**Kick-off: sewer pipe inspection crawler for large pipes**

Small survey contractors keep asking us for a tethered camera crawler for 500 to 600 mm sewers. Each one is built to order for a single contractor, and we expect about 60 a year.

**The work.** The crawler drives into the pipe, films the wall and comes back. Looking straight ahead, the lens must stay within 40 mm of the pipe's axis across that whole range of bores. The camera looks at least 120 degrees to either side and rolls without end, with a full turn in 15 s or less. The crawler carries its own light, which must not change while the supply at the crawler sags to 30 V.

**Travel.** About 10 m/min, against 150 N of tether drag at the full 200 m. If it dies in the pipe, the crew hauls it out backwards with up to 500 N.

**Small pipes.** The same contractors survey 200 mm pipes. The drive, camera and electronics must be able to work there later, on wheels that will be a separate order.

**Handling.** Ready to run, it goes down a 600 mm manhole opening. Two people lift it, so 40 kg at most.

**Interfaces.** The tether exists: 8 mm outside, with a 48 V pair, an RS-485 pair and a video pair. The crawler may draw 120 W.

**Surroundings.** Sewage, grit, fat and a hose-down after each shift. IP68. Its sealed rooms must hold 1 bar of internal pressure.

**Our side.** We are a turning and milling shop. We have no casting or press tools for metal, and two fitters build each crawler by hand.

The designer's answer:

**Getting the lens to the middle**

The pipe's bore sets the layout. A crawler that also has to work in 200 mm pipes is small, and a small crawler in a 600 mm sewer films the invert.

Larger wheels on the small tractor's own axles don't solve it. Those axles are 114.3 mm apart, so no wheel can exceed 114 mm, and even on a track of 330 mm the lens would ride about 185 mm below the axis of a 600 mm pipe. A mast for the camera alone lifts the lens, but then camera and lamp need sealed leads outside the hull, in the grit. A separate large crawler repeats the drive, camera and boards.

So I keep one small sealed tractor and hang it by its four axle ends in an open carriage with its own wheels. The carriage has no wiring, and the tractor lifts out of it.

The carriage wheels are 116 mm across. Their tyres touch the wall on outer shoulders of about 9 mm radius, rounded about a point 167 mm from the middle plane and 49 mm below the axle. In a 600 mm pipe the axles then lie √(291² − 167²) − 49 = 189 mm below the pipe's axis; in a 500 mm pipe, 125 mm. The lens stands 155 mm above the axles, so it runs from 34 mm low to 30 mm high.

**Weight where it grips**

Pulling 150 N with a 30 kg crawler needs a friction of 150/294 = 0.51 on a flat floor. With aluminium wheels the crawler would weigh about 18.5 kg and need 0.83, which I don't expect from wet, greasy pipe. So the four main wheels are solid brass, about 4.2 kg each, turned in two pieces that pinch a knobbly tyre between them. Their mass lies low, which also keeps the crawler upright. Brass C360 cuts freely, and thick walls can spare what sewage slowly takes from it, so the tractor's body and lid are brass too, milled from solid with 10 mm side walls. The bare aluminium parts touch brass and stainless steel and would corrode first, so they need hard anodising, which isn't in the model yet.

**Drive**

150 N at a 58 mm radius is 8.7 N m. The drive gives 11 N m continuously, which leaves 2.3 N m for chains, seals and rolling. A 24 V, 70 W brushless motor at 4700 rpm, with an 86:1 planetary gearbox and a 2:1 bevel pair, turns the axle at 27 rpm: 10 m/min on the full diameter and 9.5 on the shoulders in a 500 mm pipe. A 48 V winding would turn slower where the supply sags at the end of a long tether: at 30 V about 10 × 30/48 = 6.3 m/min. The 24 V winding takes twice the current, 3.1 A at its limit, and the controller holds it to 4700 rpm. Left free at 48 V, the drive's 74 W would grow to 74 × 48/24 = 148 W.

The hull's room is 52 mm wide and motor with gearbox is 71 mm long, so it lies lengthwise between the axles, with 0.8 mm left to the front one. A worm would save the bevel pair, but it locks when hauled. The bevel pair can be driven backwards, and a relay opens two motor phases so that a hauled crawler doesn't feed its own board.

The gearbox is the weak link at 8 N m, so a current limit holds the axle to 15 N m. The drive has no slip clutch.

From the right rear axle end a half-inch chain drops to the carriage's rear shaft. One chain inside each rail carries on to the middle and front shafts. The ten-tooth sprockets have a pitch radius of 20.55 mm, so the peak pull is 15/0.02055 = 730 N, light work for this chain, which breaks at 11.6 kN. Axle distances of 9 and 12 pitches close every loop without a cranked link. Gears would need a closed case over the same distances; belts would need wider pulleys and suffer from grit. The chains run open, are oiled after washing and are renewed when worn. Since they can draw a finger into a sprocket, acetal blocks fill the room between the strands of all three, 2 mm clear of the teeth, or 4.5 mm at the top once the drop chain is fully taken up. Covers round the chains would meet hubs, uprights and stays; the blocks miss them, and grit washes out past them. Under a side chain's block the slack strand leaves about 8 mm, or 11 mm when the upper strand is pulled taut, and more as the chain wears: half a millimetre of stretch lets a 12 mm test finger in. The side chains have no tensioners and must get them before release; then the guards have to be tried with a test finger on a worn chain. The drop chain takes up 2.5 mm where the uprights' heads slide on their laps.

The shafts run straight across, so the crawler can't steer. In a pipe the wall guides it, and I accept that.

**The carriage**

Two rails of 10 mm aluminium, milled from flat bar, carry three 18 mm stainless shafts in sealed 6002 bearings. Four uprights lean 7 degrees forward, which puts the camera's face 16 mm ahead of the front tyres; upright, it would sit 3 mm behind them. Uprights, rails and a flat bar form a parallelogram, and two 6 mm stays lock it.

For a drop I take five times the static wheel load, 368 N. At the keyway, 58 mm inboard of the tyre, that is 21.3 N m on a 15 mm shaft, or about 82 MPa, less than half the 190 MPa at which 303 stainless yields.

The middle wheels are 90 mm across and hang 13 mm clear of a flat floor. They drive only when the crawler straddles a step.

**Camera and light**

Endless roll calls for a slip ring, so the camera sits on a hollow spindle with a twelve-way capsule inside. A 0.25 N m gearmotor through 20:80 teeth gives about 0.9 N m and a full turn in 12 s. Pan needs only part of a turn, so a second slip ring isn't worth its room: a ribbon lead coils 2.8 turns under the lower cover. The same type of motor gives 0.45 N m there, and a hardened pin stops the head at 135 degrees each way. Seal drag on both axes needs measuring.

The lamp has twelve LEDs in two strings of six, fed by its own 22 V converter, which holds the light steady down to 25 V. It plugs into the lid through its foot, so no lead shows.

**Keeping water out**

Turning shafts run behind quad rings, in pairs on the axles and the roll spindle. Covers close metal to metal on O-rings. At 1 bar the lid sees about 9,900 mm² × 0.1 = 990 N, or 124 N on each of its eight M3 screws. The lamp's bezel is only 3 mm thick and can't press its gasket evenly between screws, so gasket, window and bezel are bedded in sealant. That makes a broken window slower to change.

**Tether**

The plug must not take the pull. A split clamp grips the tether, and two wire lanyards lead from it to M6 eye bolts in the rails, 250 N each. The tether hangs slack between clamp and plug, and the plug has a knuckle that follows it.

**Making and building**

At 60 a year nearly everything is turned or milled from bar, with cross holes drilled in jigs. Deck, bezel and flat plastic pieces are laser-cut. Only the treaded tyres need moulds. Motors, chains, bevel gears, bearings, seals and optics are bought.

The fitters lower the drive unit into the tractor from above, rivet its inner chain above the rim, and plug every lead in from above before the lid closes. The two carriage sides close over shafts and tie rods, the side chains' guards are screwed on from between them, the tractor drops in, then heads, caps, drop chain and wheels follow. For small pipes, the drop chain is opened, the four circlips, caps and heads come off, and the tractor lifts out.

**Check against the brief**

- Lens within 40 mm of the axis, looking ahead: met, 34 mm at worst. Panned to the side, the lens also swings up to 28 mm off the roll axis, so side views are taken from further off centre. In a 500 mm pipe the wheel's rim clears the wall by about 4 mm.
- Pan and roll: met, 135 degrees each way and 12 s a turn, but only if seal drag proves to be under 0.45 N m on pan and 0.9 N m on roll.
- Steady light at 30 V: met by the converter's range.
- About 10 m/min: met, 9.5 to 10, with 48 V down to 30 V at the crawler. At 30 V the winding could give 10 × 30/24 = 12.5 m/min and is held to 10. The whole crawler's 97 W then draw 97/30 = 3.2 A, within its 4 A fuse. The speed at the end of a long tether is to be tested.
- 150 N of drag: not shown yet. Chains, seals and rolling must be measured; if they take more than the 2.3 N m left, the drive needs a stronger motor and gearbox. Grip to be tested.
- Hauling with 500 N: to be tested. With locked wheels in a 500 mm pipe, at a friction of 0.8, a 30 kg crawler slides at about 327 N, plus 150 N of drag; at 34 kg the sum is 521 N. So the gearing has to turn backwards. If it sticks, the wheels put 327 × 0.055 = 18 N m on the axle, over the gearbox's 15, and no current limit helps: its back-driving torque must be measured, or a slip clutch added. The two lanyards have to share the pull, or each eye bolt be reckoned for 500 N.
- 200 mm pipes: met in size. Without lamp and hubs the tractor is 129 mm over its axle ends and the camera 80 mm across. The lamp's socket will need a cap, and the lanyards an anchor on the tractor, as their eye bolts stay with the carriage.
- 600 mm manhole: met. Hung nose down it is 390 × 347 mm, 522 mm corner to corner. The rear eye bolts are together reckoned for 500 N, only 1.5 times the weight of 34 kg, too little above people. So each rail rises at the rear to a lifting eye, a 9 mm hole about level with the centre of gravity, and the crawler hangs nearly straight. One eye alone can take the whole 334 N: over 2 × 7.5 × 10 = 150 mm² that is 2.2 MPa, little for this aluminium, which yields at about 240. Each eye is to be proof-pulled at 670 N. A lowering rope comes with the crawler, cut to the contractor's deepest manhole; each of its two legs is rated for the whole weight and ends in a half-tonne shackle with an 8 mm pin.
- 40 kg: met by estimate, 30 kg with 34 as the upper end; to be weighed.
- 120 W: met, 74 for the drive, 13 for the lamp and 10 for the rest.
- 8 mm tether: met.
- IP68 and 1 bar: to be tested on every crawler, through valves in hull, camera and lamp. The lamp's 3 mm acrylic window bears about 680 N at 1 bar; its stress and creep have to be calculated first. IP68 doesn't cover the hose-down, which needs a jet test.

One thin spot remains: the motor bracket has only 1 mm of wall beside its long screw, whose stress at the gearbox's 8 N m I still have to work out.

The model that follows leaves out the lowering rope and its shackles, which are bought for each crawler. It doesn't yet have the hard anodising and the side chains' tensioners, which must come before release, nor the small-pipe cap and anchor, which can wait for the small wheels. I won't release the crawler before the chain guards have been tried with a test finger and the lifting eyes proof-pulled.

design.py (build123d, millimetres) builds the pieces and their assembly, and ends with product, the parts list, where each made piece names the folder of its shop programs. Its other words: bodies: what moves as one, the first standing still; joins: how the copies of a body hold; joints: a tree, each at 0 in the pose drawn; stops: copies that meet at the end of a range; couples: gears, screws, belts and cables; rolls: how it runs on the floor; cables: drawn only; order: each copy with the way it comes from, and how far; show: about six seconds of the product at work; along: threaded on before the wire is fixed; yearly: how many are made in a year; spec: the ratings, loads, sizes and flows of such a product; drives: what moves each axis; tools: tool points with their payload. Part 1 of 4:

FILE: design.py
"""Tethered sewer inspection crawler: a brass tractor with camera and lamp, hung in a chain-driven carriage for large pipes.

Forward is -y and the robot's left is +x. Pieces that lie on an axle have their own z along it, pointing outboard.
"""

from math import acos, asin, atan, cos, degrees, hypot, pi, radians, sin, sqrt, tan

from build123d import *


# ---- Fits and threads
SLIP = 0.04  # off the shaft, where a piece slides on or turns
TIGHT = 0.02  # off the hole, for a bought pin or a bearing's outer ring
BONDED = 0.03  # on the hole, for retaining compound
EASY = 0.1  # on the hole, for bright bar as it comes
LEAD = -0.5  # lead-in chamfer
EDGE = -0.3  # broken edge
CORD_LEAD = 0.8  # where an O-ring enters a bore
FLOAT = 0.2  # end play of a wheel: its screw bears on the end of the shaft, and spares the bearing's shoulder
PITCH = {2: 0.4, 2.5: 0.45, 3: 0.5, 4: 0.7, 5: 0.8, 6: 1, 8: 1.25}
CLEAR = {2: 2.4, 2.5: 2.9, 3: 3.4, 4: 4.5, 5: 5.5, 6: 6.6, 8: 9}
CAP_HEAD = {2: 3.8, 2.5: 4.5, 3: 5.5, 4: 7, 5: 8.5, 6: 10, 8: 13}
HEX_KEY = {2: 1.5, 2.5: 2, 3: 2.5, 4: 3, 5: 4, 6: 5, 8: 6}
SUNK_HEAD = 2.24  # ISO 10642 head, in thread diameters
CORD, CORD_DEPTH, CORD_GROOVE = 1.5, 1.15, 2  # static O-rings
QUAD, QUAD_DEPTH = 1.78, 1.55  # quad rings on turning shafts
PAD, PAD_GAP = 0.5, 0.4  # thermal pads, free and fitted
BOARD = 1.6
CIRCLIP_12, CIRCLIP_20 = (11.5, 1.1, 1.7), (19, 1.3, 2.6)  # DIN 471: the groove's diameter and width, and the ring's depth
SMALL_KEY_SUNK, SMALL_KEYWAY = 1.8, 1.4  # DIN 6885, 3 x 3
PURGE_THREAD, PURGE_L, PURGE_HEAD, PURGE_SEAT = 8, 12, 13, (13.5, 3)  # the flush valves of camera and lamp
B6001, B6002, B6902, B6904, F688 = (12, 28, 8), (15, 32, 9), (15, 28, 7), (20, 37, 9), (8, 16, 5)  # bore, outside, width

# ---- Chains: pitch, roller, inner width, plate thickness, plate height, pin length (ISO 606)
CHAIN_083 = (12.7, 7.75, 4.88, 1.3, 10.3, 12.9)
CHAIN_06B = (9.525, 6.35, 5.72, 1.2, 8.2, 12.5)  # inside the tractor
TEETH, INNER_TEETH = 10, 12
SAG = 6
CLIP = 1.5  # what a connecting link stands out on the side of its clip

# ---- Carriage
WHEEL_D = 116
AXLE_Z = WHEEL_D / 2
SPAN = 9 * CHAIN_083[0]
RISE = 12 * CHAIN_083[0]
LEAN = 7
AXLES = (-SPAN, 0, SPAN)
RIGHT, LEFT = SIDES = (-1, 1)
PLATE = 10
RAIL_X = 83
RAIL_OUT = RAIL_X + PLATE
RAIL_END, RAIL_TOP, RAIL_ARCH = 145, 25, 10
HOUSING_D, HOUSING_PILOT, HOUSING_FLANGE, HOUSING_REACH = 52, 36, 7, 8
HOUSING_SCREWS_R, HOUSING_SCREWS_AT, BLOCK_SCREWS_AT = 21.5, 105, 45
BLOCK_FLANGE = 4
BUSH_D, BUSH_THREAD, BUSH_FLANGE, BUSH_FLANGE_D = 28, 24, 2.5, 39  # M24 x 1
BUSH_SUNK = 2  # into the upright, so that the drop chain's clip passes
UPRIGHT_X, UPRIGHT_W = RAIL_X - PLATE, 44
LAP_FROM, LAP_TO, LAP_X, LAP_SCREWS = 108, 124, 81, 26
TAKE_UP = 2.5  # the heads slide up on their laps to tighten the drop chain
HEAD_X, HEAD_D = 78, 48
HEAD_OUT = HEAD_X + PLATE
CAP_PILOT, CAP_FLANGE, CAP_HIGH, CAP_LIP, CAP_SCREWS_R = 32, 2.5, 8, 2, 20.5
TIE_AT, TIE_D, SLEEVE_D, TIE_SUNK = 75, 10, 15, 6.5
FLAT_BAR_W, FLAT_BAR_T = 36, 16
SLEEVE_L = UPRIGHT_X - FLAT_BAR_W / 2
STAY_X, STAY_D, STAY_FROM, STAY_L, STAY_SEAM = 67, 6, 6, 94, 56
BOSS_Y, BOSS_D, BOSS_L, BOSS_NECK = -62, 18, 22, (16, 1)  # it ends outside the side chain, however far that sags
SHAFT_D, SEAT_X = 18, 49
SHAFT_PASS = SHAFT_D + 1.5
WHEEL_X = RAIL_OUT + HOUSING_FLANGE
SHOULDER_X = WHEEL_X - B6002[2]
SHIM = 1.5
HUB_X = WHEEL_X + SHIM
SHAFT_END, MIDDLE_END = 149.5, 135
KEY_X, KEY_L, KEY_W, KEY_SUNK, KEYWAY = 118, 25, 5, 3, 2.3  # DIN 6885
SPROCKET_X, DROP_X = 52, 63.5
SPROCKET_HUB, SPROCKET_REACH, SPROCKET_PIN, PIN_ANGLE = 26, 12.5, 8.5, 162
EYE_AT, EYE_R, EYE_WIRE, EYE_SHANK, EYE_NUT = 14, 7.8, 4.4, 8, 3
EYES_UP = (0, 10)  # front and rear, above the axles
LIFT_Y, LIFT_Z, LIFT_R = 143, 50, 12  # the rails' lifting eyes, about level with the centre of gravity

# ---- Chain guards, which lie between the strands
GUARD_R, GUARD_HALF, GUARD_DIP = 25, 13, 7.5  # round a sprocket's teeth, beside a taut strand, and under one that sags
SIDE_GUARD_X, SIDE_GUARD_T, SIDE_GUARD_SEAT = 46, 13, 4.5
GUARD_POST_AT, GUARD_POST_D, GUARD_POST_L = 24, 10, RAIL_X - SIDE_GUARD_X - SIDE_GUARD_T
DROP_GUARD_T, DROP_GUARD_SEAT, DROP_GUARD_TO, DROP_GUARD_SCREWS = 16, 7, 66, (48, 60)  # the last two from the axle of its sprocket

# ---- Wheels, measured outboard from the hub's inner face
RING_BORE, RING_CORD, RING_STRETCH = 41, 8, 1
RING_AT = 4.4
RIM_D, RIM_FROM, RIM_TO = 102, 8.5, 48.5
ROUND_CORD, ROUND_AT, ROUND_STRETCH = 12, 28, 6
ROUND_SEAT = WHEEL_D - 2 * ROUND_CORD
TYRE_AT, TYRE_W, TYRE_SEAT, TYRE_PINCH, TYRE_STRETCH = 51.5, 22, 80, 1, 2
CONE_D, CONE_L, CONE_TIP, CONE_PILOT, CONE_SCREW_AT = 93, 42, 24, 30, 22
DRIVE_PIN_R, WHEEL_FACE, WHEEL_RECESS = 28, TYRE_AT - FLOAT, SHAFT_END - HUB_X - 0.5
KNOBS, KNOB_TOP, KNOB_H, KNOB_DRAFT, KNOB_ROW, KNOB_LEAN = 32, 4, 2.2, 33, 2.8, 35
MIDDLE_D, MIDDLE_W, MIDDLE_SEAT, MIDDLE_RIM, MIDDLE_AT, MIDDLE_L = 90, 32, 62, 67, 11.5, 45.5
MIDDLE_DISH = (33, 58, 4)  # in the inner face: its two diameters, and its depth
MIDDLE_SET_AT, MIDDLE_FLAT = 5, 8
RIBS, SIPES = 5, 40

# ---- Tractor, measured from the middle of its front axle
BODY_W, NOSE_Y, TAIL_Y, BELLY_Z, SEAM_Z, TOP_Z = 72, -60, 149, -30, 35, 46
SIDE_X = BODY_W / 2
TOP_W, SHOULDER_Z, BELLY_BEVEL, NOSE_BEVEL = 44, 38, 10, 4
SLOPE_Y, SLOPE = -17, 11
ROOM_W, ROOM_FROM, ROOM_TO, ROOM_R, FLOOR_Z, TROUGH_Z = 52, -31.5, 141, 8.5, -21, -24.5
TROUGH_X, CROWN_TROUGH, WEAR_STRIP = ROOM_W / 2 - ROOM_R, 38, (13, 148, 1.5)
LID_CORD, LID_GROOVE, LID_GROOVE_DEPTH, LID_LAND = 2, 2.6, 1.55, 2.3
LID_SCREWS = [(side * 32, -37 + 60 * k) for k in range(4) for side in SIDES]
LID_SEAT = 2
LID_RELIEF, LID_ROOM_DEEP, LID_ROOM, LID_LUG = 3, 7, (46, 41, 137), 10  # the room's width, from and to
CARRIER_D, CARRIER_PILOT, CARRIER_FLANGE, CARRIER_NOSE, CARRIER_SCREWS_R = 54, 34, 3.5, 9.5, 21.5
CARRIER_WALL = SIDE_X - ROOM_W / 2
CARRIER_CORD_AT, CARRIER_QUADS_AT, AXLE_PLAY = -4.5, (0.6, 3.6), 0.1
AXLE_END, AXLE_HEX, AXLE_HEX_L, AXLE_TAPER, AXLE_RUN_OUT, CHIP_ROOM = 64.5, 11, 16, (9.8, 3.5), 5, 2
AXLE_SEAT, AXLE_KEY_X, AXLE_SET_X, CROWN_KEY_L, INNER_KEY_L = 15, 25.5, 23.4, 12, 10  # DIN 6885
AXLE_FLATS = AXLE_HEX - 0.12  # across the axle's hexagons, with play in the adapters
AXLE_HEX_FROM = AXLE_END - CHIP_ROOM - AXLE_HEX_L
AXLE_HEX_ROOT = AXLE_HEX_FROM - AXLE_RUN_OUT - 0.3
ADAPTER_X, ADAPTER_D, ADAPTER_DISC, ADAPTER_EDGE, ADAPTER_SEAM, ADAPTER_END = 40, 45, 16.5, 1.2, 22, 101.5
ADAPTER_SEAT_X = HEAD_OUT + CAP_HIGH - CAP_LIP - B6001[2]
CIRCLIP_X = HEAD_OUT + CAP_HIGH + 0.4
INNER_X, INNER_HUB, INNER_NOSE = 18.5, 25, 17
REAR_HUB_X, REAR_SET_X, REAR_KEY_L = 6, 9, 20  # the rear inner sprocket's hub, set screw and key reach inboard of the chain
MOTOR_X, MOTOR_BACK, MOTOR_D, MOTOR_L, MOTOR_SCREWS_R, MOTOR_PILOT_L = -5, 35, 40, 71, 17, 2
MOTOR_SHAFT, MOTOR_KEY, MOTOR_KEY_AT = 8, (3, 16), 10.7  # DIN 6885
BEVEL_M, BEVEL_PINION, BEVEL_CROWN, BEVEL_FACE, BEVEL_SHIM = 1.5, 15, 30, 8, 0.5
BRACKET_T, BRACKET_SIDES, BRACKET_OPENING, BRACKET_LEDGE, BRACKET_R = 10, (-20.5, 15.3), 26, (-11, 19.5), 2.7
SPINE, POST, NOSE_BUSH, HEEL_TO, HEEL_Z = (-5.7, 8.5), (20.9, 27), (8, 10, 6), 44, -13.5
BRACKET_SCREWS, BRACKET_DOWELS = [(-17.3, BRACKET_T / 2), (2, 33.7)], [(7, BRACKET_T / 2), (1, 40)]  # in line with the teeth's force
MOTOR_Y = SPAN - MOTOR_BACK
GUIDE, GUIDE_X, GUIDE_Z, GUIDE_EDGE = (12.5, 65, 3), 19.25, 10.5, 0.8  # under the inner chain's upper run
GUIDE_SCREWS = [(GUIDE_X + side * 3, MOTOR_Y + BRACKET_T / 2) for side in SIDES]
DECK_Z, DECK_T, DECK_FROM, DECK_FINGER, DECK_NOTCH = 24.5, 3, 26, (10.5, -22), (10, 129.5)
DECK_SCREWS = [(-7, BRACKET_T / 2), (9.5, BRACKET_T / 2), (1.5, 22)]  # on the motor bracket
MAIN_BOARD_Y, MAIN_BOARD, MAIN_BOARD_SCREWS = 85, (48, 88), (41, 60)
MAIN_BOARD_Z = DECK_Z + DECK_T + PAD_GAP
MAIN_SOCKETS = {"phases": (-17.5, -39.5), "halls": (-5, -40.3), "camera": (11.5, -40.3), "roll": (0.5, -33), "lamp": (12, -33), "tether": (0, 38)}  # on the board
PLUGGED = {"phases": 1.3, "halls": 2.2, "camera": 2.2, "roll": 8.3, "lamp": 8.3, "tether": 10.2}  # how high each lead arrives above it
VALVE_AT, VALVE_SEAL = (-18, -15), 1

# ---- Camera roll
ROLL, ROLL_Z = 3, 4
MODULE, PINION, ROLL_TEETH, IDLER, PAN_TEETH, GEAR_FACE, BACKLASH = 0.5, 20, 80, 41, 44, 3.5, 0.05
ROLL_D, ROLL_PILOT, ROLL_FLANGE, ROLL_REACH, ROLL_SCREWS_R, ROLL_THROAT = 58, 42, 3, 27, 25, 33
ROLL_CORD_AT, ROLL_QUADS_AT, ROLL_SPACER = -3, (1.1, -1.7), 5
ROLL_SEAT_Y = NOSE_Y + ROLL_REACH
ROLL_RELIEF = 0.2  # behind the housing's pilot and its bearings, so that only its flange seats on the body
ROLL_STACK = 2 * B6904[2] + ROLL_SPACER
SPINDLE_D, SPINDLE_FLANGE, SPINDLE_SEAL, SPINDLE_BORE = 54, 4, 22, 10
CAMERA_PLUG, PLUG_NOSE_L, CAMERA_SOCKET_L, SPINDLE_CORD_AT = (14, 3), 8, 10, 4.5
CAMERA_STUDS, CAMERA_STUD, CAMERA_STUD_NECK, CAMERA_STUD_DRAW = [(side * 20, -6) for side in SIDES], (8, 14), (5, 10.5), 0.3
FORK_Y = NOSE_Y - ROLL_FLANGE - 0.5 - SPINDLE_FLANGE
ROLL_GEAR_L, ROLL_SET_AT, ROLL_KEY, ROLL_KEY_AT, MAGNET_R = 9, 3.8, (3, 6), 5, 15
SPINDLE_L = ROLL_SEAT_Y - FORK_Y + ROLL_GEAR_L
ROLL_MOTOR_Y, MOTOR_WALL, PINION_AT, PINION_L = -20.5, 3, 3.4, 5
ROLL_MOTOR_Z = ROLL_Z + MODULE * (PINION + ROLL_TEETH) / 2
SMALL_MOTOR_SCREWS, SMALL_MOTOR_PILOT, SMALL_SHAFT, SMALL_SHAFT_FLAT = 11, 6, 3, 2.5
ROLL_FOOT, ROLL_FOOT_Y, ROLL_FOOT_SCREWS, ROLL_DOWEL = (13, 5), 5.5, (-13, -20), (-16.5, 0.5)
DOWELS = [*[(MOTOR_X + x, MOTOR_Y + y) for x, y in BRACKET_DOWELS], (ROLL_DOWEL[0], ROLL_MOTOR_Y + ROLL_DOWEL[1])]
SLIP_RING_D, SLIP_RING_L = 12.5, 19.5

# ---- Camera, measured from where its two axes cross
PAN = 135
FORK_R, FORK_W, FORK_BACK, FORK_NOSE, NOSE_W = 40, 64, 69, -28, 46
PAN_Y = FORK_Y - FORK_BACK
SLOT, SLOT_BACK, WEDGE_FROM, WEDGE = 44, 46, 58, 42
WEDGE_X = FORK_W / 2 - (WEDGE_FROM - SLOT_BACK) / tan(radians(WEDGE))
CHEEK_Z = 30
COVER_SCREWS = [(side * 17.5, 7 + 19.5 * k) for k in range(4) for side in SIDES]
COVER_SEAT, COVER_ROOM, CHIN = 2.3, 6, -30
COVER_LAND = 1.7  # from the gear room to the middle of its O-ring
LIP_Z, BROW_END, CHIN_END = 23, -8, 2  # where the domes of brow and chin begin, and where they reach their full height
GEAR_ROOM = (25, -12.5, 65)  # width, from, to
IDLERS = [(0, MODULE * ((PAN_TEETH + IDLER) / 2 + k * IDLER)) for k in range(2)]
PAN_MOTOR_X = 4
PAN_MOTOR = (PAN_MOTOR_X, IDLERS[1][1] + sqrt((MODULE * (IDLER + PINION) / 2) ** 2 - PAN_MOTOR_X**2))
WELL_D, IDLER_BORE, PAN_HOME_R = 17, 3.03, 24
CAMERA_SCREWS = [(x, FORK_BACK - CAMERA_STUD_NECK[1] - CAMERA_STUD_DRAW) for x, _ in CAMERA_STUDS]  # from below
F688_FLANGE = 1.1
TRUNNION_Z, TRUNNION_SET_Z, TRUNNION_CORD_Z = CHEEK_Z + F688_FLANGE, 16.8, 20
TRUNNION_BORE, TRUNNION_FLAT, PAN_WHEEL_Z = 4.5, (0.5, 3.4), TRUNNION_Z + 0.3
PAN_SEAT, PAN_THROAT, PAN_LEAD = 4.2, 8.5, 0.4  # the depth of a bearing's seat, the bore under it, and the seat's lead-in
PAN_SEAL_Z, PAN_GROOVE = (SLOT / 2 + CHEEK_Z - PAN_SEAT) / 2, F688[0] + 2 * QUAD_DEPTH  # a quad ring's groove, midway along that bore
DRUM_D, DRUM_TOP, DRUM_SLOT = 10, CHEEK_Z + COVER_ROOM - 0.4, (4, 4)  # the lower trunnion's head, and its slot's width and depth
RIBBON, COIL_R, COIL_ANGLES = 0.8, (11.5, 5.6), (135, 1135)  # the camera lead's thickness, and its coil round that drum
CAMERA_SENSOR, AIR_HOLE = (-8, PAN_MOTOR[1]), (-4.5, 62)  # on the roof of the pan motor's well
STOP_R, STOP_PIN, STOP_PIN_L, STOP_GROOVE, STOP_DEEP = 16, 4, 16, 4.4, 2.3
STOP_ANGLE = PAN - degrees((STOP_GROOVE - STOP_PIN) / 2 / STOP_R)
CAMERA_W, CAMERA_H, CAMERA_BACK, CAMERA_EDGE, CAMERA_ROOM = 63, 43, 33, 4, (48, 28, 27)
CAMERA_SEAM_Y, CAMERA_SEAM = 18, (1.2, 0.4)
CAMERA_VALVE_Y, VALVE_WALL, VALVE_WALL_FROM = 9, 8, 2  # the left wall is so much thicker round the valve
SACHET, CAMERA_SACHET = (6, 40, 20), (7, 12, 16)
FACE_Y, FACE_W, FACE_T, FACE_EDGE, FACE_BEVEL = -33, 64, 15, 1.2, 2.5
CAMERA_FRONT = FACE_Y + FACE_T
FACE_CORD, FACE_GROOVE, FACE_GROOVE_DEPTH, FACE_CORD_PATH = 1, 1.3, 0.75, (60.7, 39.8, 5)
FACE_SCREWS, FACE_SCREW_SEAT, FACE_SCREW_BORE = (23.5, 34), 2.4, 5.8
LENS_CONE, LENS_D, LENS_DEPTH, LENS_RING = 32, 20, 7.5, 2.5
LENS_THREAD, LENS_SEAT, LENS_CORD, GLASS_D, GLASS = 27, 26.5, 22, 26, 2  # M27 x 0.5
LIGHTS_X, LIGHTS, LIGHT_PITCH, PANE = 24.5, (9, 28), 6.5, 2
CAMERA_BOARD, CAMERA_BOARD_AT, CAMERA_BOARD_SCREWS = (57, 26), 3, 32
LEAD_RELIEF = (54, 1)  # width and depth, in the head's face, behind the LEDs' solder joints
CAMERA_SOCKET, MODULE_SOCKET = (-15, -8.5), (15, -8.5)  # on the board's back

# ---- Lamp, measured from the middle reflector of the lowest row
LAMP_Y, LAMP_Z = 18, 76
LED_PITCH, LED_ROW, REFLECTOR_D, REFLECTOR_H = 25.5, 21, 23.5, 13
LEDS = [((k - (count - 1) / 2) * LED_PITCH, row * LED_ROW) for row, count in enumerate((5, 4, 3)) for k in range(count)]
LAMP_RIM, LAMP_ROOM, LAMP_DEEP, LAMP_BACK = 20, 12.3, 33, 60
LAMP_HUMP, LAMP_EDGES = [(82, -12, 15), (26, 44, 15)], (4, 2)
LAMP_GASKET, LAMP_GASKET_GAP, WINDOW, BEZEL, MASK = 1, 0.8, 3, 3, 1.5
LAMP_BOARD_AT = LAMP_GASKET_GAP - REFLECTOR_H - BOARD
LAMP_FLOOR = PAD_GAP - LAMP_BOARD_AT
BEZEL_SCREWS_AT, BEZEL_EDGE = 15.6, 0.7
LAMP_BOARD_SCREWS = [(side * 1.5 * LED_PITCH, 7) for side in SIDES] + [(side * LED_PITCH / 2, 35) for side in SIDES]
LAMP_WELL = (16, 13, 14, 31.5)  # width, height, depth, height of its middle
LAMP_SOCKET = (0, 33.5)  # on the board's back
STEM_AT, STEM_D, STEM_SCREWS_R, STEM_SUNK, STEM_CORD = 18.5, 28, 6.5, 3.5, 22
LEAD_HOLE, LEAD_WAY, LAMP_AIR_WAY, LAMP_PLUG_L, LAMP_PLUG_OUT, LAMP_SOCKET_L = 5, 6, 4, 12, 4.5, 5  # the plug's body is in the lid before its pins meet
LAMP_DOWELS, LAMP_DOWEL, LAMP_DOWEL_SUNK = [(-17.5, 24), (17.5, 30)], (4, 14), 5  # they take the foot, one way round, before the pins reach the lid
STEM_Y = LAMP_Y + STEM_AT
FOOT_T, FOOT_TO, FOOT_EDGE, FOOT_BEVEL = 5, 90, 0.8, 2.4
FOOT_SCREWS = [(side * 14, y) for y in (4, 84) for side in SIDES]
STEM_H = LAMP_Z - LAMP_RIM - TOP_Z

# ---- Tether
TETHER_D, SOCKET_Z = 8, 8
SOCKET_D, SOCKET_PILOT, SOCKET_FLANGE, SOCKET_L, SOCKET_THREAD, SOCKET_SCREWS_R = 44, 20, 4, 22, 28, 18  # M28 x 1.5
SOCKET_CORD_AT, INSERT_D, INSERT_L, INSERT_KEY, MATE_AT = -3, 12, 12, (3, 1, 3), 8  # the key's width, height and length
NOSE_D, COLLAR_D, COLLAR, NECK_D, NECK_BORE, NECK_FLOOR, PLUG_CORD_AT, PLUG_PIN_R = 18, 26, 6, 20, 9, 56, 15, 11.3
NUT_D, NUT_AT, NUT_L = 34, 9, 23
KNUCKLE_AT, KNUCKLE_D, PLUG_BEND, PLUG_DROOP = 74, 26, 35, 15
KNUCKLE_SWING, KNUCKLE_FLOOR, KNUCKLE_PLAY, TONGUE, TONGUE_SLOT, TONGUE_FROM, PIGTAIL_D = 60, 9, 0.1, 16, 6, 13, 5
PIVOT_D, PIVOT_L, PIVOT_THREAD_L = 5.5, 4, 5  # DIN 923, M4
KNUCKLE_TURN = 180 - PLUG_DROOP
KNUCKLE_TOP = TONGUE / 2 + PIVOT_L - KNUCKLE_PLAY
PLUG_D, ELBOW_L, BARREL_L, BARREL_THREAD = 28, 26, 32, 22
ELBOW_GROOVES, ELBOW_TAPER, ELBOW_DEEP, SPIGOT_L = (19, 22.5), 15, 13, 10
BARREL_SEAT, BARREL_RELIEF = BARREL_THREAD + 0.2, 2.5  # an O-ring lies in the thread's relief, in a plain mouth
PORT_D, PORT_R, SPLICE_D = 5, 6.5, 12.5  # the resin's fill hole and vent, and its room round the splice
GLAND_D, GLAND_L, GLAND_AT, GLAND_NOSE, GLAND_LIP, GLAND_SQUEEZE = 15, 10, 4, 10.5, 2, 1.5
GLAND_SLEEVE_L = ELBOW_DEEP + BARREL_L - GLAND_AT - GLAND_L
CLAMP_D, CLAMP_L, CLAMP_CONE, CLAMP_END, CLAMP_SLIT, CLAMP_SCREW_X = 42, 72, 17, 24, 0.5, 14
CLAMP_BORE, CLAMP_SLEEVE_L, CLAMP_SEAT = 19.5, 84, 7
CLAMP_AT, CLAMP_WAY = (-75, 383, 69), (0.66, -0.38, 0.65)
SWAGE_R, SWAGE_D, SWAGE_L = 16, 5, 46
SWAGE_Z, SWAGE_EYE, SWAGE_PIN, SWAGE_PLAY = CLAMP_L / 2 - CLAMP_CONE, (9, 3), (4, 12), 0.3
HOOK_WAY, HOOK_R, HOOK_WIRE, HOOK_L = (0.8, 0.56, 0.22), 6, 4, 62


# ================================================================ sketches and features

def outline(*corners, plane=Plane.XY):
    """A face through (u, v) corners. A third value rounds that corner, or chamfers it if negative."""
    with BuildSketch(plane) as sketch:
        Polygon(*[c[:2] for c in corners], align=None)
        for u, v, size in (c for c in corners if len(c) == 3):
            corner = sketch.vertices().sort_by_distance((u, v, 0))[0]
            fillet(corner, size) if size > 0 else chamfer(corner, -size)
    return sketch.sketch


def half_section(*corners):
    """The half section of a turned piece, through (diameter, z) corners."""
    return outline(*[(c[0] / 2, *c[1:]) for c in corners], plane=Plane.XZ)


def mirrored(*corners):
    """Corners of the +u half of a symmetric outline, with those of the other half."""
    return [*corners, *[(-c[0], *c[1:]) for c in reversed(corners)]]


def polar(radius, angle):
    return radius * cos(radians(angle)), radius * sin(radians(angle))


def at_height(z, flipped=False):
    """A plane for holes that go down from z, or up from it if flipped."""
    return Plane((0, 0, z), x_dir=(1, 0, 0), z_dir=(0, 0, -1 if flipped else 1))


def facing(origin, way, x_dir=None):
    return Plane(origin, x_dir=x_dir, z_dir=way).location


def drill(d, depth):
    Cylinder(d / 2, depth, align=(Align.CENTER, Align.CENTER, Align.MAX), mode=Mode.SUBTRACT)


def tap(size, depth):
    """A blind thread, with its core hole two pitches deeper."""
    drill(size, depth)
    drill(round(size - PITCH[size] + 0.01, 2 if size < 3 else 1), depth + 2 * PITCH[size])


def counterbore(size, depth, head_depth, head=None):
    drill(CLEAR[size], depth)
    drill(head or CAP_HEAD[size] + 0.5, head_depth)


def countersink(size, depth):
    """For an ISO 10642 head."""
    head = SUNK_HEAD * size
    drill(CLEAR[size], depth)
    Cone(0, head / 2, head / 2, align=(Align.CENTER, Align.CENTER, Align.MAX), mode=Mode.SUBTRACT)


def lead_in(d, size=-LEAD):
    Cone(d / 2, d / 2 + size, size, align=(Align.CENTER, Align.CENTER, Align.MAX), mode=Mode.SUBTRACT)


def cross_hole(d, z, across=60):
    with Locations((0, 0, z)):
        Cylinder(d / 2, across, rotation=(0, 90, 0), mode=Mode.SUBTRACT)


def groove(root, rim, z, width=CORD_GROOVE):
    """A square groove between two diameters, centred on z."""
    revolve(half_section((root, z - width / 2), (rim, z - width / 2), (rim, z + width / 2), (root, z + width / 2)), mode=Mode.SUBTRACT)


def round_groove(bore, cord, z):
    """The bed of a round tyre ring."""
    with Locations((0, 0, z)):
        Torus((bore + cord) / 2, cord / 2, mode=Mode.SUBTRACT)


def cord_groove(path, width, z, depth):
    """The groove of an O-ring that follows an outline, from z down, or up if its depth is negative."""
    with BuildSketch(Plane.XY.offset(z)) as band:
        add(path(width / 2))
        add(path(-width / 2), mode=Mode.SUBTRACT)
    extrude(band.sketch, -depth, mode=Mode.SUBTRACT)


def keyway(bore, width, depth, length):
    """Through a hub, on +x."""
    Box(bore / 2 + depth, width, 2 * length, align=(Align.MIN, Align.CENTER, Align.CENTER), mode=Mode.SUBTRACT)


def hex_socket(key, top, depth):
    with BuildSketch(Plane.XY.offset(top)) as socket:
        RegularPolygon(key / 2, 6, major_radius=False)
    extrude(socket.sketch, -depth, mode=Mode.SUBTRACT)


def involute(module, teeth, backlash):
    """Three points up one flank of a 20 degree tooth that lies on +x, and the foot of that flank."""
    pitch = module * teeth / 2
    base, root, tip = pitch * cos(radians(20)), pitch - 1.25 * module, pitch + module
    unwound = lambda r: tan(acos(base / r)) - acos(base / r)
    half = lambda r: degrees((pi * module / 2 - backlash) / 2 / pitch + unwound(pitch) - unwound(max(r, base)))
    start = max(base, root + 0.1 * module)
    return [polar(r, half(r)) for r in (root, start, (start + tip) / 2, tip)]


def tooth(module, teeth, backlash, foot):
    """One tooth, standing on the point (foot, 0)."""
    root, start, middle, tip = involute(module, teeth, backlash)
    other = lambda p: (p[0], -p[1])
    with BuildSketch() as sketch:
        with BuildLine():
            Polyline(other(start), other(root), (foot, 0), root, start)
            ThreePointArc(start, middle, tip)
            Line(tip, other(tip))
            ThreePointArc(other(tip), other(middle), other(start))
        make_face()
    return sketch.sketch


def spur_outline(teeth, z):
    root = MODULE * (teeth / 2 - 1.25)
    one = tooth(MODULE, teeth, BACKLASH, root - MODULE)
    with BuildSketch(Plane.XY.offset(z)) as sketch:
        Circle(root)
        with PolarLocations(0, teeth):
            add(one)
    return sketch.sketch


def pitch_radius(chain, teeth):
    return chain[0] / 2 / sin(pi / teeth)


def roller_gaps(chain, teeth):
    """The tooth gaps of an ISO 606 sprocket, the first on +x."""
    seat, flank, wrap = chain[1] / 2 + 0.125, 0.12 * chain[1] * (teeth + 2), 118
    centre = Vector(pitch_radius(chain, teeth), 0)
    end = centre + Vector(polar(seat, wrap))
    pivot = centre + Vector(polar(seat + flank, wrap))
    middle, top = (pivot + Vector(polar(flank, wrap + 180 + turn)) for turn in (15, 30))
    other = lambda p: Vector(p.X, -p.Y)
    with BuildSketch() as gap:
        with BuildLine():
            ThreePointArc(other(end), centre - Vector(seat, 0), end)
            ThreePointArc(end, middle, top)
            Polyline(top, top + Vector(3, 0), other(top) + Vector(3, 0), other(top))
            ThreePointArc(other(top), other(middle), other(end))
        make_face()
    with BuildSketch() as sketch:
        with PolarLocations(0, teeth):
            add(gap.sketch)
    return sketch.sketch


# ================================================================ carriage

def make_rail():
    """x along the robot, y up from the axles."""
    lobe = 22
    underside = [(-RAIL_END, -RAIL_TOP, 12)]
    for left, right in zip(AXLES, AXLES[1:]):
        underside += [(left + lobe - 6, -RAIL_TOP, 12), (left + lobe + 9, -RAIL_ARCH, 12), (right - lobe - 9, -RAIL_ARCH, 12), (right - lobe + 6, -RAIL_TOP, 12)]
    with BuildPart() as rail:
        extrude(outline(*underside, (RAIL_END, -RAIL_TOP, 12), (RAIL_END, RAIL_TOP - 1, 6), (LIFT_Y + LIFT_R, LIFT_Z - LIFT_R, 8), (LIFT_Y + LIFT_R, LIFT_Z + LIFT_R, 11),
                        (LIFT_Y - LIFT_R, LIFT_Z + LIFT_R, 11), (LIFT_Y - 22, RAIL_TOP, 12), (-RAIL_END, RAIL_TOP, 10)), PLATE)
        with Locations((LIFT_Y, LIFT_Z, PLATE)):  # for a shackle's pin
            drill(CLEAR[8], PLATE)
        with Locations(*[(middle + end * GUARD_POST_AT, 0, PLATE) for middle in (-SPAN / 2, SPAN / 2) for end in SIDES]):  # for a side guard on either side
            drill(CLEAR[4], PLATE)
        with Locations(*[(y, 0, PLATE) for y in AXLES]):
            drill(HOUSING_PILOT, PLATE)
            with PolarLocations(HOUSING_SCREWS_R, 3, HOUSING_SCREWS_AT):
                drill(3, PLATE)
        with Locations((-SPAN, 0, PLATE)), PolarLocations(HOUSING_SCREWS_R, 3, BLOCK_SCREWS_AT):
            drill(3, PLATE)
        with Locations((BOSS_Y, 0, PLATE)):
            drill(CLEAR[5], PLATE)
        with Locations(*[facing((end * RAIL_END, up, PLATE / 2), (end, 0, 0)) for end, up in zip(SIDES, EYES_UP)]):
            tap(6, EYE_SHANK + 2)
    return rail.part


def make_bearing_housing():
    bore, floor = B6002[1] - TIGHT, HOUSING_FLANGE - B6002[2]
    with BuildPart() as housing:
        revolve(half_section((BUSH_THREAD, -HOUSING_REACH), (HOUSING_PILOT - SLIP, -HOUSING_REACH, LEAD), (HOUSING_PILOT - SLIP, 0), (HOUSING_D, 0, EDGE),
                             (HOUSING_D, HOUSING_FLANGE, -1), (bore, HOUSING_FLANGE, LEAD), (bore, floor), (BUSH_THREAD, floor)))
        with Locations(at_height(HOUSING_FLANGE)), PolarLocations(HOUSING_SCREWS_R, 3):
            counterbore(3, HOUSING_FLANGE, 3)
    return housing.part


def make_bearing_block():
    """Closes a front bearing on the inner side of the rail."""
    with BuildPart() as block:
        revolve(half_section((SHAFT_PASS, -1.5, EDGE), (HOUSING_PILOT - SLIP, -1.5, LEAD), (HOUSING_PILOT - SLIP, 0), (50, 0, EDGE), (50, BLOCK_FLANGE, EDGE),
                             (34, BLOCK_FLANGE), (34, 9.5, -0.8), (SHAFT_PASS, 9.5, LEAD)))
        with Locations(at_height(BLOCK_FLANGE)), PolarLocations(HOUSING_SCREWS_R, 3):
            countersink(3, BLOCK_FLANGE)
    return block.part


def make_pivot_bush():
    """Screws into a bearing housing and clamps the upright's foot to the rail."""
    end, face = SHOULDER_X - UPRIGHT_X - 0.5, BUSH_SUNK - BUSH_FLANGE
    with BuildPart() as bush:
        revolve(half_section((SHAFT_PASS, face, LEAD), (BUSH_FLANGE_D, face, LEAD), (BUSH_FLANGE_D, BUSH_SUNK), (BUSH_D - SLIP, BUSH_SUNK), (BUSH_D - SLIP, PLATE - 0.5, LEAD), (BUSH_THREAD, PLATE - 0.5),
                             (BUSH_THREAD, end, -0.7), (SHAFT_PASS, end, EDGE)))
        groove(BUSH_THREAD - 1.5, BUSH_THREAD, PLATE + 0.5)
        with Locations(at_height(face, True)), PolarLocations(12.5, 2):
            drill(3, 2)  # for a pin spanner
    return bush.part


def upright(sunk):
    """x up from the axle that it stands on."""
    with BuildPart() as part:
        with BuildSketch():
            Circle(UPRIGHT_W / 2)
            Rectangle(LAP_TO - 0.2, UPRIGHT_W, align=(Align.MIN, Align.CENTER))
        extrude(amount=PLATE)
        with Locations((LAP_FROM, 0, LAP_X - UPRIGHT_X)):
            Box(UPRIGHT_W, UPRIGHT_W, PLATE, align=(Align.MIN, Align.CENTER, Align.MIN), mode=Mode.SUBTRACT)
        with Locations((0, 0, PLATE)):
            drill(BUSH_D, PLATE)
        with Locations(at_height(0, True)):
            drill(BUSH_FLANGE_D + 0.5, BUSH_SUNK)
        with Locations((TIE_AT, 0, PLATE)):
            counterbore(6, PLATE, TIE_SUNK) if sunk else drill(CLEAR[6], PLATE)
        if sunk:  # for the drop chain's guards
            with Locations(*[(at, 0, PLATE) for up in DROP_GUARD_SCREWS for at in (up, RISE - up)]):
                drill(4, PLATE)
        with Locations(((LAP_FROM + LAP_TO) / 2, 0, PLATE)), GridLocations(0, LAP_SCREWS, 1, 2):
            drill(6, PLATE)
        chamfer(part.edges().filter_by(GeomType.CIRCLE).filter_by(lambda e: abs(e.radius - BUSH_D / 2) < 0.01), -LEAD)
    return part.part


def make_front_upright():
    return upright(False)


def make_rear_upright():
    return upright(True)


def make_upright_head():
    """x up from the tractor's axle."""
    with BuildPart() as head:
        with BuildSketch() as plan:
            Circle(HEAD_D / 2)
            Rectangle(RISE - LAP_FROM, UPRIGHT_W, align=(Align.MAX, Align.CENTER))
            fillet(plan.vertices().filter_by(lambda v: -HEAD_D / 2 < v.X < -1), 20)
            Circle(CAP_PILOT / 2, mode=Mode.SUBTRACT)
        extrude(amount=PLATE)
        with Locations((LAP_TO - RISE, 0, 0)):
            Box(HEAD_D, HEAD_D, LAP_X - HEAD_X, align=(Align.MAX, Align.CENTER, Align.MIN), mode=Mode.SUBTRACT)
        with Locations(at_height(PLATE)), PolarLocations(CAP_SCREWS_R, 3, 60):
            drill(3, PLATE)
        with BuildSketch():
            with Locations(((LAP_FROM + LAP_TO - TAKE_UP) / 2 - RISE, 0)), GridLocations(0, LAP_SCREWS, 1, 2):
                SlotCenterToCenter(TAKE_UP, CLEAR[6])
        extrude(amount=PLATE, mode=Mode.SUBTRACT)
    return head.part


def make_upright_cap():
    """Slides over the bearing of a hub adapter."""
    seat, bore = CAP_HIGH - CAP_LIP, B6001[1] + BONDED
    with BuildPart() as cap:
        revolve(half_section((bore, -3, LEAD), (CAP_PILOT - SLIP, -3, LEAD), (CAP_PILOT - SLIP, 0), (HEAD_D - 1, 0, EDGE), (HEAD_D - 1, CAP_FLANGE, LEAD), (35, CAP_FLANGE),
                             (35, CAP_HIGH, -1), (13, CAP_HIGH, EDGE), (13, seat + 0.5), (23, seat + 0.5), (23, seat), (bore, seat)))
        with Locations(at_height(CAP_FLANGE)), PolarLocations(CAP_SCREWS_R, 3, 60):
            drill(CLEAR[3], CAP_FLANGE)
    return cap.part


def make_tie_rod():
    """A little shorter than the sleeves on it, so that its screws clamp them.."""
    end = UPRIGHT_X - 0.2
    with BuildPart() as rod:
        revolve(half_section((0, -end), (TIE_D, -end, LEAD), (TIE_D, end, LEAD), (0, end)))
        with Locations(at_height(end), at_height(-end, True)):
            tap(6, 15)
    return rod.part


def sleeve(stay):
    with BuildPart() as part:
        revolve(half_section((TIE_D + EASY, 0, EDGE), (SLEEVE_D, 0, LEAD), (SLEEVE_D, SLEEVE_L, LEAD), (TIE_D + EASY, SLEEVE_L, EDGE)))
        if stay:
            with Locations(facing((SLEEVE_D / 2, 0, STAY_X - FLAT_BAR_W / 2), (1, 0, 0))):
                drill(STAY_D + EASY, SLEEVE_D / 2 - STAY_FROM)
    return part.part


def make_cross_sleeve():
    return sleeve(False)


def make_stay_sleeve():
    return sleeve(True)


def make_stay():
    with BuildPart() as stay:
        revolve(half_section((0, 0), (STAY_D, 0, EDGE), (STAY_D, STAY_L, LEAD), (0, STAY_L)))
        groove(STAY_D - 0.4, STAY_D, STAY_SEAM, 0.5)
    return stay.part


def make_stay_boss():
    """z inboard from the rail; the stay runs along x, and a set screw on +y holds it."""
    at, (neck, gap) = RAIL_X - STAY_X, BOSS_NECK
    with BuildPart() as boss:
        revolve(half_section((0, 0), (neck, 0, EDGE), (neck, gap), (BOSS_D, gap, EDGE), (BOSS_D, BOSS_L, LEAD), (0, BOSS_L)))
        with Locations(at_height(0, True)):
            tap(5, 8)
        cross_hole(STAY_D + EASY, at)
        with Locations(facing((0, BOSS_D / 2, at), (0, 1, 0))):
            drill(5, BOSS_D / 2)
    return boss.part


def make_flat_bar():
    with BuildPart() as bar:
        with BuildSketch():
            SlotCenterToCenter(SPAN, FLAT_BAR_T)
            with GridLocations(SPAN, 0, 2, 1):
                Circle((TIE_D + EASY) / 2, mode=Mode.SUBTRACT)
        extrude(amount=FLAT_BAR_W / 2, both=True)
    return bar.part


def make_side_guard():
    """Keeps fingers from the sprockets of a side chain. x along the robot from the guard's middle, y up, z outboard."""
    end = SPAN / 2
    with BuildPart() as guard:
        extrude(outline((-end, -GUARD_HALF), (end, -GUARD_HALF), (end, GUARD_HALF), (0, GUARD_DIP), (-end, GUARD_HALF)), SIDE_GUARD_T)
        with Locations((-end, 0, SIDE_GUARD_T), (end, 0, SIDE_GUARD_T)):
            drill(2 * GUARD_R, SIDE_GUARD_T)
        with Locations(*[facing((side * GUARD_POST_AT, 0, 0), (0, 0, -1)) for side in SIDES]):
            counterbore(4, SIDE_GUARD_T, SIDE_GUARD_SEAT)
    return guard.part


def make_guard_post():
    """Holds a side guard off its rail."""
    with BuildPart() as post:
        revolve(half_section((0, 0), (GUARD_POST_D, 0, LEAD), (GUARD_POST_D, GUARD_POST_L, LEAD), (0, GUARD_POST_L)))
        with Locations(at_height(GUARD_POST_L), at_height(0, True)):
            tap(4, 9)
    return post.part


def make_drop_guard():
    """One below the tie rod and one above it. x from the axle of its sprocket, z inboard from the upright."""
    with BuildPart() as guard:
        extrude(outline((10, -GUARD_HALF), (DROP_GUARD_TO, -GUARD_HALF), (DROP_GUARD_TO, GUARD_HALF), (10, GUARD_HALF)), DROP_GUARD_T)
        with Locations((0, 0, DROP_GUARD_T)):
            drill(2 * GUARD_R, DROP_GUARD_T)
        with Locations(*[(up, 0, DROP_GUARD_T) for up in DROP_GUARD_SCREWS]):
            counterbore(4, DROP_GUARD_T, DROP_GUARD_SEAT)
    return guard.part


def shaft_section(end):
    half = [(SHAFT_D, SEAT_X - 0.5), (SHAFT_D - SLIP, SEAT_X), (SHAFT_D - SLIP, SHOULDER_X, -0.2), (B6002[0], SHOULDER_X), (B6002[0], WHEEL_X), (B6002[0] - SLIP, WHEEL_X + 0.5), (B6002[0] - SLIP, end, -0.8), (0, end)]
    return half_section(*[(c[0], -c[1], *c[2:]) for c in reversed(half)], *half)


def wheel_shaft(*pins):
    """z to the left."""
    with BuildPart() as shaft:
        revolve(shaft_section(SHAFT_END))
        for z in pins:
            cross_hole(4, z)
        with BuildSketch(Plane.YZ.offset(B6002[0] / 2 - KEY_SUNK)):
            with GridLocations(0, 2 * KEY_X, 1, 2):
                SlotOverall(KEY_L, KEY_W, rotation=90)
        extrude(amount=KEY_W, mode=Mode.SUBTRACT)
        with Locations(at_height(SHAFT_END), at_height(-SHAFT_END, True)):
            tap(8, 17)
    return shaft.part


def make_front_shaft():
    """Drilled for a sprocket on either side."""
    return wheel_shaft(*[side * (SPROCKET_X + SPROCKET_PIN) for side in SIDES])


def make_rear_shaft():
    return wheel_shaft(SPROCKET_X + SPROCKET_PIN, SPROCKET_PIN - DROP_X)


def make_middle_shaft():
    with BuildPart() as shaft:
        revolve(shaft_section(MIDDLE_END))
        for side in SIDES:
            cross_hole(4, side * (SPROCKET_X + SPROCKET_PIN))
            with Locations((B6002[0] / 2 - 1, 0, side * (HUB_X + MIDDLE_SET_AT))):
                Box(2, SHAFT_D, MIDDLE_FLAT, align=(Align.MIN, Align.CENTER, Align.CENTER), mode=Mode.SUBTRACT)  # set screw flat
        with Locations(at_height(MIDDLE_END), at_height(-MIDDLE_END, True)):
            tap(6, 13)
    return shaft.part


def sprocket(chain, teeth, bore, hub, reach, nose=None, back=None):
    """Teeth about z = 0, hub on +z and as far as `back` on -z; a nose bears on a bearing's inner ring."""
    half, tip = round(0.45 * chain[2], 1), round(2 * pitch_radius(chain, teeth) + 0.42 * chain[0])
    start = [(bore, -back, LEAD), (hub, -back, EDGE), (hub, -half)] if back else [(bore, -half, LEAD)]
    end = [(hub, reach - 0.4, EDGE), (nose, reach - 0.4), (nose, reach), (bore, reach, EDGE)] if nose else [(hub, reach, LEAD), (bore, reach, LEAD)]
    with BuildPart() as part:
        revolve(half_section(*start, (tip - 7, -half), (tip, 1 - half), (tip, half - 1), (tip - 7, half), (hub, half), *end))
        extrude(roller_gaps(chain, teeth), half, both=True, mode=Mode.SUBTRACT)
    return part.part


def make_sprocket():
    blank = sprocket(CHAIN_083, TEETH, SHAFT_D, SPROCKET_HUB, SPROCKET_REACH)
    with BuildPart() as part:
        add(blank)
        cross_hole(4 - TIGHT, SPROCKET_PIN)
    return part.part


def make_wheel_body():
    bore = B6002[0]
    with BuildPart() as body:
        revolve(half_section((bore, 0, LEAD), (RING_BORE + 3, 0, EDGE), (RING_BORE + 3, RIM_FROM), (RIM_D - 16, RIM_FROM), (RIM_D, RIM_FROM + 8), (RIM_D, RIM_TO, -1),
                             (CONE_D, RIM_TO), (CONE_D, WHEEL_FACE, LEAD), (CONE_PILOT, WHEEL_FACE, LEAD), (CONE_PILOT, WHEEL_RECESS), (bore, WHEEL_RECESS, LEAD)))
        round_groove(RING_BORE, RING_CORD, RING_AT)
        round_groove(ROUND_SEAT, ROUND_CORD, ROUND_AT)
        keyway(bore, KEY_W, KEYWAY, TYRE_AT)
        with Locations((DRIVE_PIN_R, 0, WHEEL_FACE)):
            drill(6 - TIGHT, 8)
            drill(5.8, 10)
    return body.part


def make_wheel_cone():
    """The wheel screw draws its pilot onto the end of the shaft, and a pin takes the torque from the keyed body."""
    seat, pilot = TYRE_W - TYRE_PINCH, HUB_X + TYRE_AT - SHAFT_END
    with BuildPart() as cone:
        revolve(half_section((CLEAR[8], -pilot, EDGE), (CONE_PILOT - SLIP, -pilot, LEAD), (CONE_PILOT - SLIP, 0), (TYRE_SEAT, 0, -1), (TYRE_SEAT, seat), (CONE_D, seat, LEAD),
                             (CONE_D, seat + 2.5, 1.5), (CONE_TIP, CONE_L, 6), (16, CONE_L, -0.8), (16, CONE_SCREW_AT), (CLEAR[8], CONE_SCREW_AT)))
        with Locations(facing((DRIVE_PIN_R, 0, 0), (0, 0, -1))):
            drill(6.1, 9)
    return cone.part


def make_knobbly_tyre():
    crown, half, shoulder = WHEEL_D - 2 * KNOB_H, TYRE_W / 2, 7
    with BuildPart() as tyre:
        revolve(half_section((TYRE_SEAT - TYRE_STRETCH, -half, 1), (crown, -half, shoulder), (crown, half, shoulder), (TYRE_SEAT - TYRE_STRETCH, half, 1)))
        knobs = []
        for side in SIDES:
            lean = Vector(cos(radians(KNOB_LEAN)), 0, side * sin(radians(KNOB_LEAN)))
            rows = [(facing((WHEEL_D / 2, 0, side * KNOB_ROW), (1, 0, 0)), side > 0),
                    (facing(Vector(crown / 2 - shoulder, 0, side * (half - shoulder)) + lean * (shoulder + KNOB_H - 0.3), lean), side < 0)]
            knobs += [Rot(Z=(k + odd / 2) * 360 / KNOBS) * top for top, odd in rows for k in range(KNOBS)]
        with Locations(*knobs):
            Cone(KNOB_TOP / 2 + (KNOB_H + 1.3) * tan(radians(KNOB_DRAFT)), KNOB_TOP / 2, KNOB_H + 1.3, align=(Align.CENTER, Align.CENTER, Align.MAX))
    return tyre.part


def make_middle_hub():
    bore, floor, seat_to = B6002[0], MIDDLE_END - HUB_X, MIDDLE_AT + MIDDLE_W
    with BuildPart() as hub:
        revolve(half_section((bore, FLOAT, LEAD), (32, FLOAT, LEAD), (32, MIDDLE_AT - 2), (MIDDLE_RIM, MIDDLE_AT - 2, LEAD), (MIDDLE_RIM, MIDDLE_AT), (MIDDLE_SEAT, MIDDLE_AT), (MIDDLE_SEAT, seat_to),
                             (MIDDLE_RIM, seat_to), (MIDDLE_RIM, MIDDLE_L, -1), (CLEAR[6], MIDDLE_L), (CLEAR[6], floor), (bore, floor)))
        groove(*MIDDLE_DISH[:2], MIDDLE_AT - 2, 2 * MIDDLE_DISH[2])
        with Locations(at_height(MIDDLE_L)):
            countersink(6, 5)
        with Locations(facing((16, 0, MIDDLE_SET_AT), (1, 0, 0))):
            drill(5, 10)
    return hub.part


def make_middle_tyre():
    half, depth, rib = MIDDLE_W / 2, 1.6, (MIDDLE_W - 2) / RIBS
    with BuildPart() as tyre:
        revolve(half_section((MIDDLE_SEAT - TYRE_STRETCH, -half, 0.5), (MIDDLE_D, -half, 6), (MIDDLE_D, half, 6), (MIDDLE_SEAT - TYRE_STRETCH, half, 0.5)))
        for k in range(1, RIBS):
            groove(MIDDLE_D - 2 * depth, MIDDLE_D + 1, (k - RIBS / 2) * rib, 1.6)
        with BuildSketch(*[Plane.XY.offset((row - RIBS / 2) * rib).rotated((0, 0, row % 2 * 180 / SIPES)) for row in range(RIBS)]):
            with PolarLocations(MIDDLE_D / 2 - 1.2, SIPES):
                Polygon((0, -0.2), (depth, -1.4), (depth, 1.4), (0, 0.2), align=None)  # veed
        extrude(amount=rib, mode=Mode.SUBTRACT)
    return tyre.part


# ================================================================ tractor

def room_outline(grown=0, z=0):
    with BuildSketch(Plane.XY.offset(z)) as sketch:
        with Locations((0, (ROOM_FROM + ROOM_TO) / 2)):
            RectangleRounded(ROOM_W + 2 * grown, ROOM_TO - ROOM_FROM + 2 * grown, ROOM_R + grown)
    return sketch.sketch


def lid_cord_path(grown=0):
    return room_outline(LID_LAND + grown)


def hull_plan(z):
    return outline(*mirrored((SIDE_X, NOSE_Y, -NOSE_BEVEL), (SIDE_X, TAIL_Y, 1)), plane=Plane.XY.offset(z))


NOSE = facing((0, NOSE_Y, ROLL_Z), (0, -1, 0), (1, 0, 0))
TAIL = facing((0, TAIL_Y, SOCKET_Z), (0, 1, 0), (1, 0, 0))
FLANKS = [facing((side * SIDE_X, y, 0), (side, 0, 0), (0, 0, 1)) for y in (0, SPAN) for side in SIDES]

def make_body():
    with BuildPart() as body:
        extrude(hull_plan(BELLY_Z), SEAM_Z - BELLY_Z)
        section = mirrored((SIDE_X - BELLY_BEVEL, BELLY_Z), (SIDE_X + 1, BELLY_Z + BELLY_BEVEL + 1), (SIDE_X + 1, TOP_Z))
        extrude(outline(*section, plane=Plane.XZ), TAIL_Y + 1, both=True, mode=Mode.INTERSECT)
        extrude(room_outline(0, FLOOR_Z), SEAM_Z - FLOOR_Z, mode=Mode.SUBTRACT)
        with BuildSketch(Plane.XY.offset(TROUGH_Z)):
            with Locations((TROUGH_X, (ROOM_FROM + ROOM_TO) / 2)):
                SlotOverall(ROOM_TO - ROOM_FROM, 2 * ROOM_R, rotation=90)
            with Locations((-TROUGH_X, SPAN)):
                SlotOverall(CROWN_TROUGH, 2 * ROOM_R, rotation=90)
        extrude(amount=FLOOR_Z - TROUGH_Z, mode=Mode.SUBTRACT)
        cord_groove(lid_cord_path, LID_GROOVE, SEAM_Z, LID_GROOVE_DEPTH)
        with Locations(*[(x, y, SEAM_Z) for x, y in LID_SCREWS]):
            tap(3, 7)
        with Locations(*FLANKS):
            drill(CARRIER_PILOT, CARRIER_WALL + 1)
            lead_in(CARRIER_PILOT, CORD_LEAD)
            with PolarLocations(CARRIER_SCREWS_R, 3):
                tap(3, 6)
        with Locations(NOSE):
            drill(ROLL_PILOT, ROLL_REACH + ROLL_RELIEF)
            lead_in(ROLL_PILOT, CORD_LEAD)
            drill(ROLL_THROAT, ROOM_FROM - NOSE_Y)
            with PolarLocations(ROLL_SCREWS_R, 4, 45):
                tap(3, 6)
        with Locations(TAIL):
            drill(SOCKET_PILOT, TAIL_Y - ROOM_TO)
            lead_in(SOCKET_PILOT, CORD_LEAD)
            with PolarLocations(SOCKET_SCREWS_R, 4, 45):
                tap(3, 5)
        with Locations(facing((VALVE_AT[0], TAIL_Y, VALVE_AT[1]), (0, 1, 0))):
            drill(6, 10)
        with Locations(*[(MOTOR_X + x, MOTOR_Y + y, FLOOR_Z) for x, y in BRACKET_SCREWS]):
            tap(4, 5.6)
        with Locations(*[(x, ROLL_MOTOR_Y + ROLL_FOOT_Y, FLOOR_Z) for x in ROLL_FOOT_SCREWS]):
            tap(3, 6)
        with Locations(*[(x, y, FLOOR_Z) for x, y in DOWELS]):
            drill(3 - TIGHT, 5)
            drill(2.8, 6)
    return body.part


def make_lid():
    """In the tractor's own measures, so that it shares the body's. Lugs stay under the lamp foot's screws."""
    (width, start, end), (foot_x, front), (_, rear) = LID_ROOM, FOOT_SCREWS[1], FOOT_SCREWS[3]
    lug_x = foot_x - 4.5
    with BuildPart() as lid:
        extrude(hull_plan(SEAM_Z), TOP_Z - SEAM_Z)
        extrude(outline(*mirrored((SIDE_X, SEAM_Z), (SIDE_X, SHOULDER_Z), (TOP_W / 2, TOP_Z)), plane=Plane.XZ), TAIL_Y + 1, both=True, mode=Mode.INTERSECT)
        split(bisect_by=Plane((0, SLOPE_Y, TOP_Z), z_dir=(0, -sin(radians(SLOPE)), cos(radians(SLOPE)))), keep=Keep.BOTTOM)
        with Locations(*[(x, y, TOP_Z) for x, y in LID_SCREWS]):
            counterbore(3, TOP_Z - SEAM_Z, TOP_Z - SEAM_Z - LID_SEAT)
        relief = (lug_x, ROOM_FROM), (lug_x, front + LID_LUG / 2), (width / 2, front + LID_LUG / 2), (width / 2, rear - LID_LUG / 2)
        room = (width / 2, start), (width / 2, rear - LID_LUG / 2), (lug_x, rear - LID_LUG / 2), (lug_x, rear + LID_LUG / 2), (width / 2, rear + LID_LUG / 2), (width / 2, end)
        for corners, depth in ((relief, LID_RELIEF), (room, LID_ROOM_DEEP)):  # over the roll motor and the leads, and over the main board
            extrude(outline(*mirrored(*[(*corner, 4.5) for corner in corners]), plane=Plane.XY.offset(SEAM_Z)), depth, mode=Mode.SUBTRACT)
        with Locations((0, STEM_Y, TOP_Z)):
            drill(LEAD_HOLE, TOP_Z - SEAM_Z)
            lead_in(LEAD_HOLE)
        with Locations(*[(x, y, TOP_Z) for x, y in LAMP_DOWELS]):
            drill(LAMP_DOWEL[0] - TIGHT, LAMP_DOWEL_SUNK)
            drill(LAMP_DOWEL[0] - 0.2, LAMP_DOWEL_SUNK + 0.8)
        with Locations(*[(x, y, TOP_Z) for x, y in FOOT_SCREWS]):
            tap(4, 6.5)
    return lid.part


def make_seal_carrier():
    """Slides over a bearing that is already on its axle."""
    pilot, floor, bore, seat = CARRIER_PILOT - SLIP, B6001[2] + AXLE_PLAY - CARRIER_WALL, B6001[0] + 0.2, B6001[1] + BONDED
    with BuildPart() as carrier:
        revolve(half_section((seat, -CARRIER_WALL, LEAD), (pilot, -CARRIER_WALL, -0.8), (pilot, 0), (CARRIER_D, 0, EDGE), (CARRIER_D, CARRIER_FLANGE, LEAD), (24, CARRIER_FLANGE),
                             (24, CARRIER_NOSE, LEAD), (bore, CARRIER_NOSE, EDGE), (bore, floor + 0.5, EDGE), (23, floor + 0.5), (23, floor), (seat, floor)))
        groove(CARRIER_PILOT - 2 * CORD_DEPTH, CARRIER_PILOT, CARRIER_CORD_AT)
        for z in CARRIER_QUADS_AT:
            groove(B6001[0], B6001[0] + 2 * QUAD_DEPTH, z)
        with Locations(at_height(CARRIER_FLANGE)), PolarLocations(CARRIER_SCREWS_R, 3):
            countersink(3, CARRIER_FLANGE)
    return carrier.part


def make_tractor_axle():
    """A hexagon at each end drives a hub. Its flats run out in a radius and its tip tapers, so that the seals slide on unhurt.."""
    d, wall, flat, (tip, taper) = B6001[0], ROOM_W / 2, AXLE_FLATS / 2, AXLE_TAPER
    half = [(AXLE_SEAT - SLIP, wall, EDGE), (d, wall), (d, wall + B6001[2]), (d - SLIP, wall + B6001[2] + 0.5), (d - SLIP, AXLE_END - taper), (tip, AXLE_END), (0, AXLE_END)]
    corners = (flat, AXLE_END + 1), (flat, AXLE_HEX_ROOT, AXLE_RUN_OUT), (d, AXLE_HEX_ROOT), (d, AXLE_END + 1)
    with BuildPart() as axle:
        revolve(half_section(*[(c[0], -c[1], *c[2:]) for c in reversed(half)], *half))
        for end in SIDES:
            for angle in range(0, 360, 60):
                extrude(outline(*[(end * c[0], end * c[1], *c[2:]) for c in corners], plane=Plane.YZ.rotated((0, 0, angle))), d / 2, both=True, mode=Mode.SUBTRACT)
        with BuildSketch(Plane.YZ.offset(AXLE_SEAT / 2 - KEY_SUNK)):
            SlotOverall(2 * AXLE_KEY_X, KEY_W, rotation=90)
        extrude(amount=KEY_W, mode=Mode.SUBTRACT)
        with Locations(at_height(AXLE_END), at_height(-AXLE_END, True)):
            tap(6, 15)
    return axle.part


def make_hub_adapter():
    """Takes the place of a tractor wheel, and runs in the cap of an upright."""
    seat, end, floor, d = ADAPTER_SEAT_X - ADAPTER_X, ADAPTER_END - ADAPTER_X, AXLE_END - ADAPTER_X, B6001[0]
    recess, pilot = AXLE_HEX_FROM - ADAPTER_X, AXLE_HEX + EASY
    with BuildPart() as adapter:
        revolve(half_section((25, 0, LEAD), (ADAPTER_D, 0, EDGE), (ADAPTER_D, ADAPTER_DISC, -ADAPTER_EDGE), (SHAFT_D - SLIP, ADAPTER_DISC, 1), (SHAFT_D - SLIP, seat, LEAD), (d, seat), (d, end, LEAD),
                             (CLEAR[6], end), (CLEAR[6], floor), (pilot, floor), (pilot, recess, LEAD), (25, recess)))
        round_groove(RING_BORE, RING_CORD, RING_AT)
        groove(SHAFT_D - 0.4, SHAFT_D, ADAPTER_SEAM, 0.5)
        groove(CIRCLIP_12[0], d, CIRCLIP_X - ADAPTER_X + CIRCLIP_12[1] / 2, CIRCLIP_12[1])
        hex_socket(AXLE_HEX, recess + AXLE_HEX_L, AXLE_HEX_L)
        cross_hole(4, DROP_X + SPROCKET_PIN - ADAPTER_X)
    return adapter.part
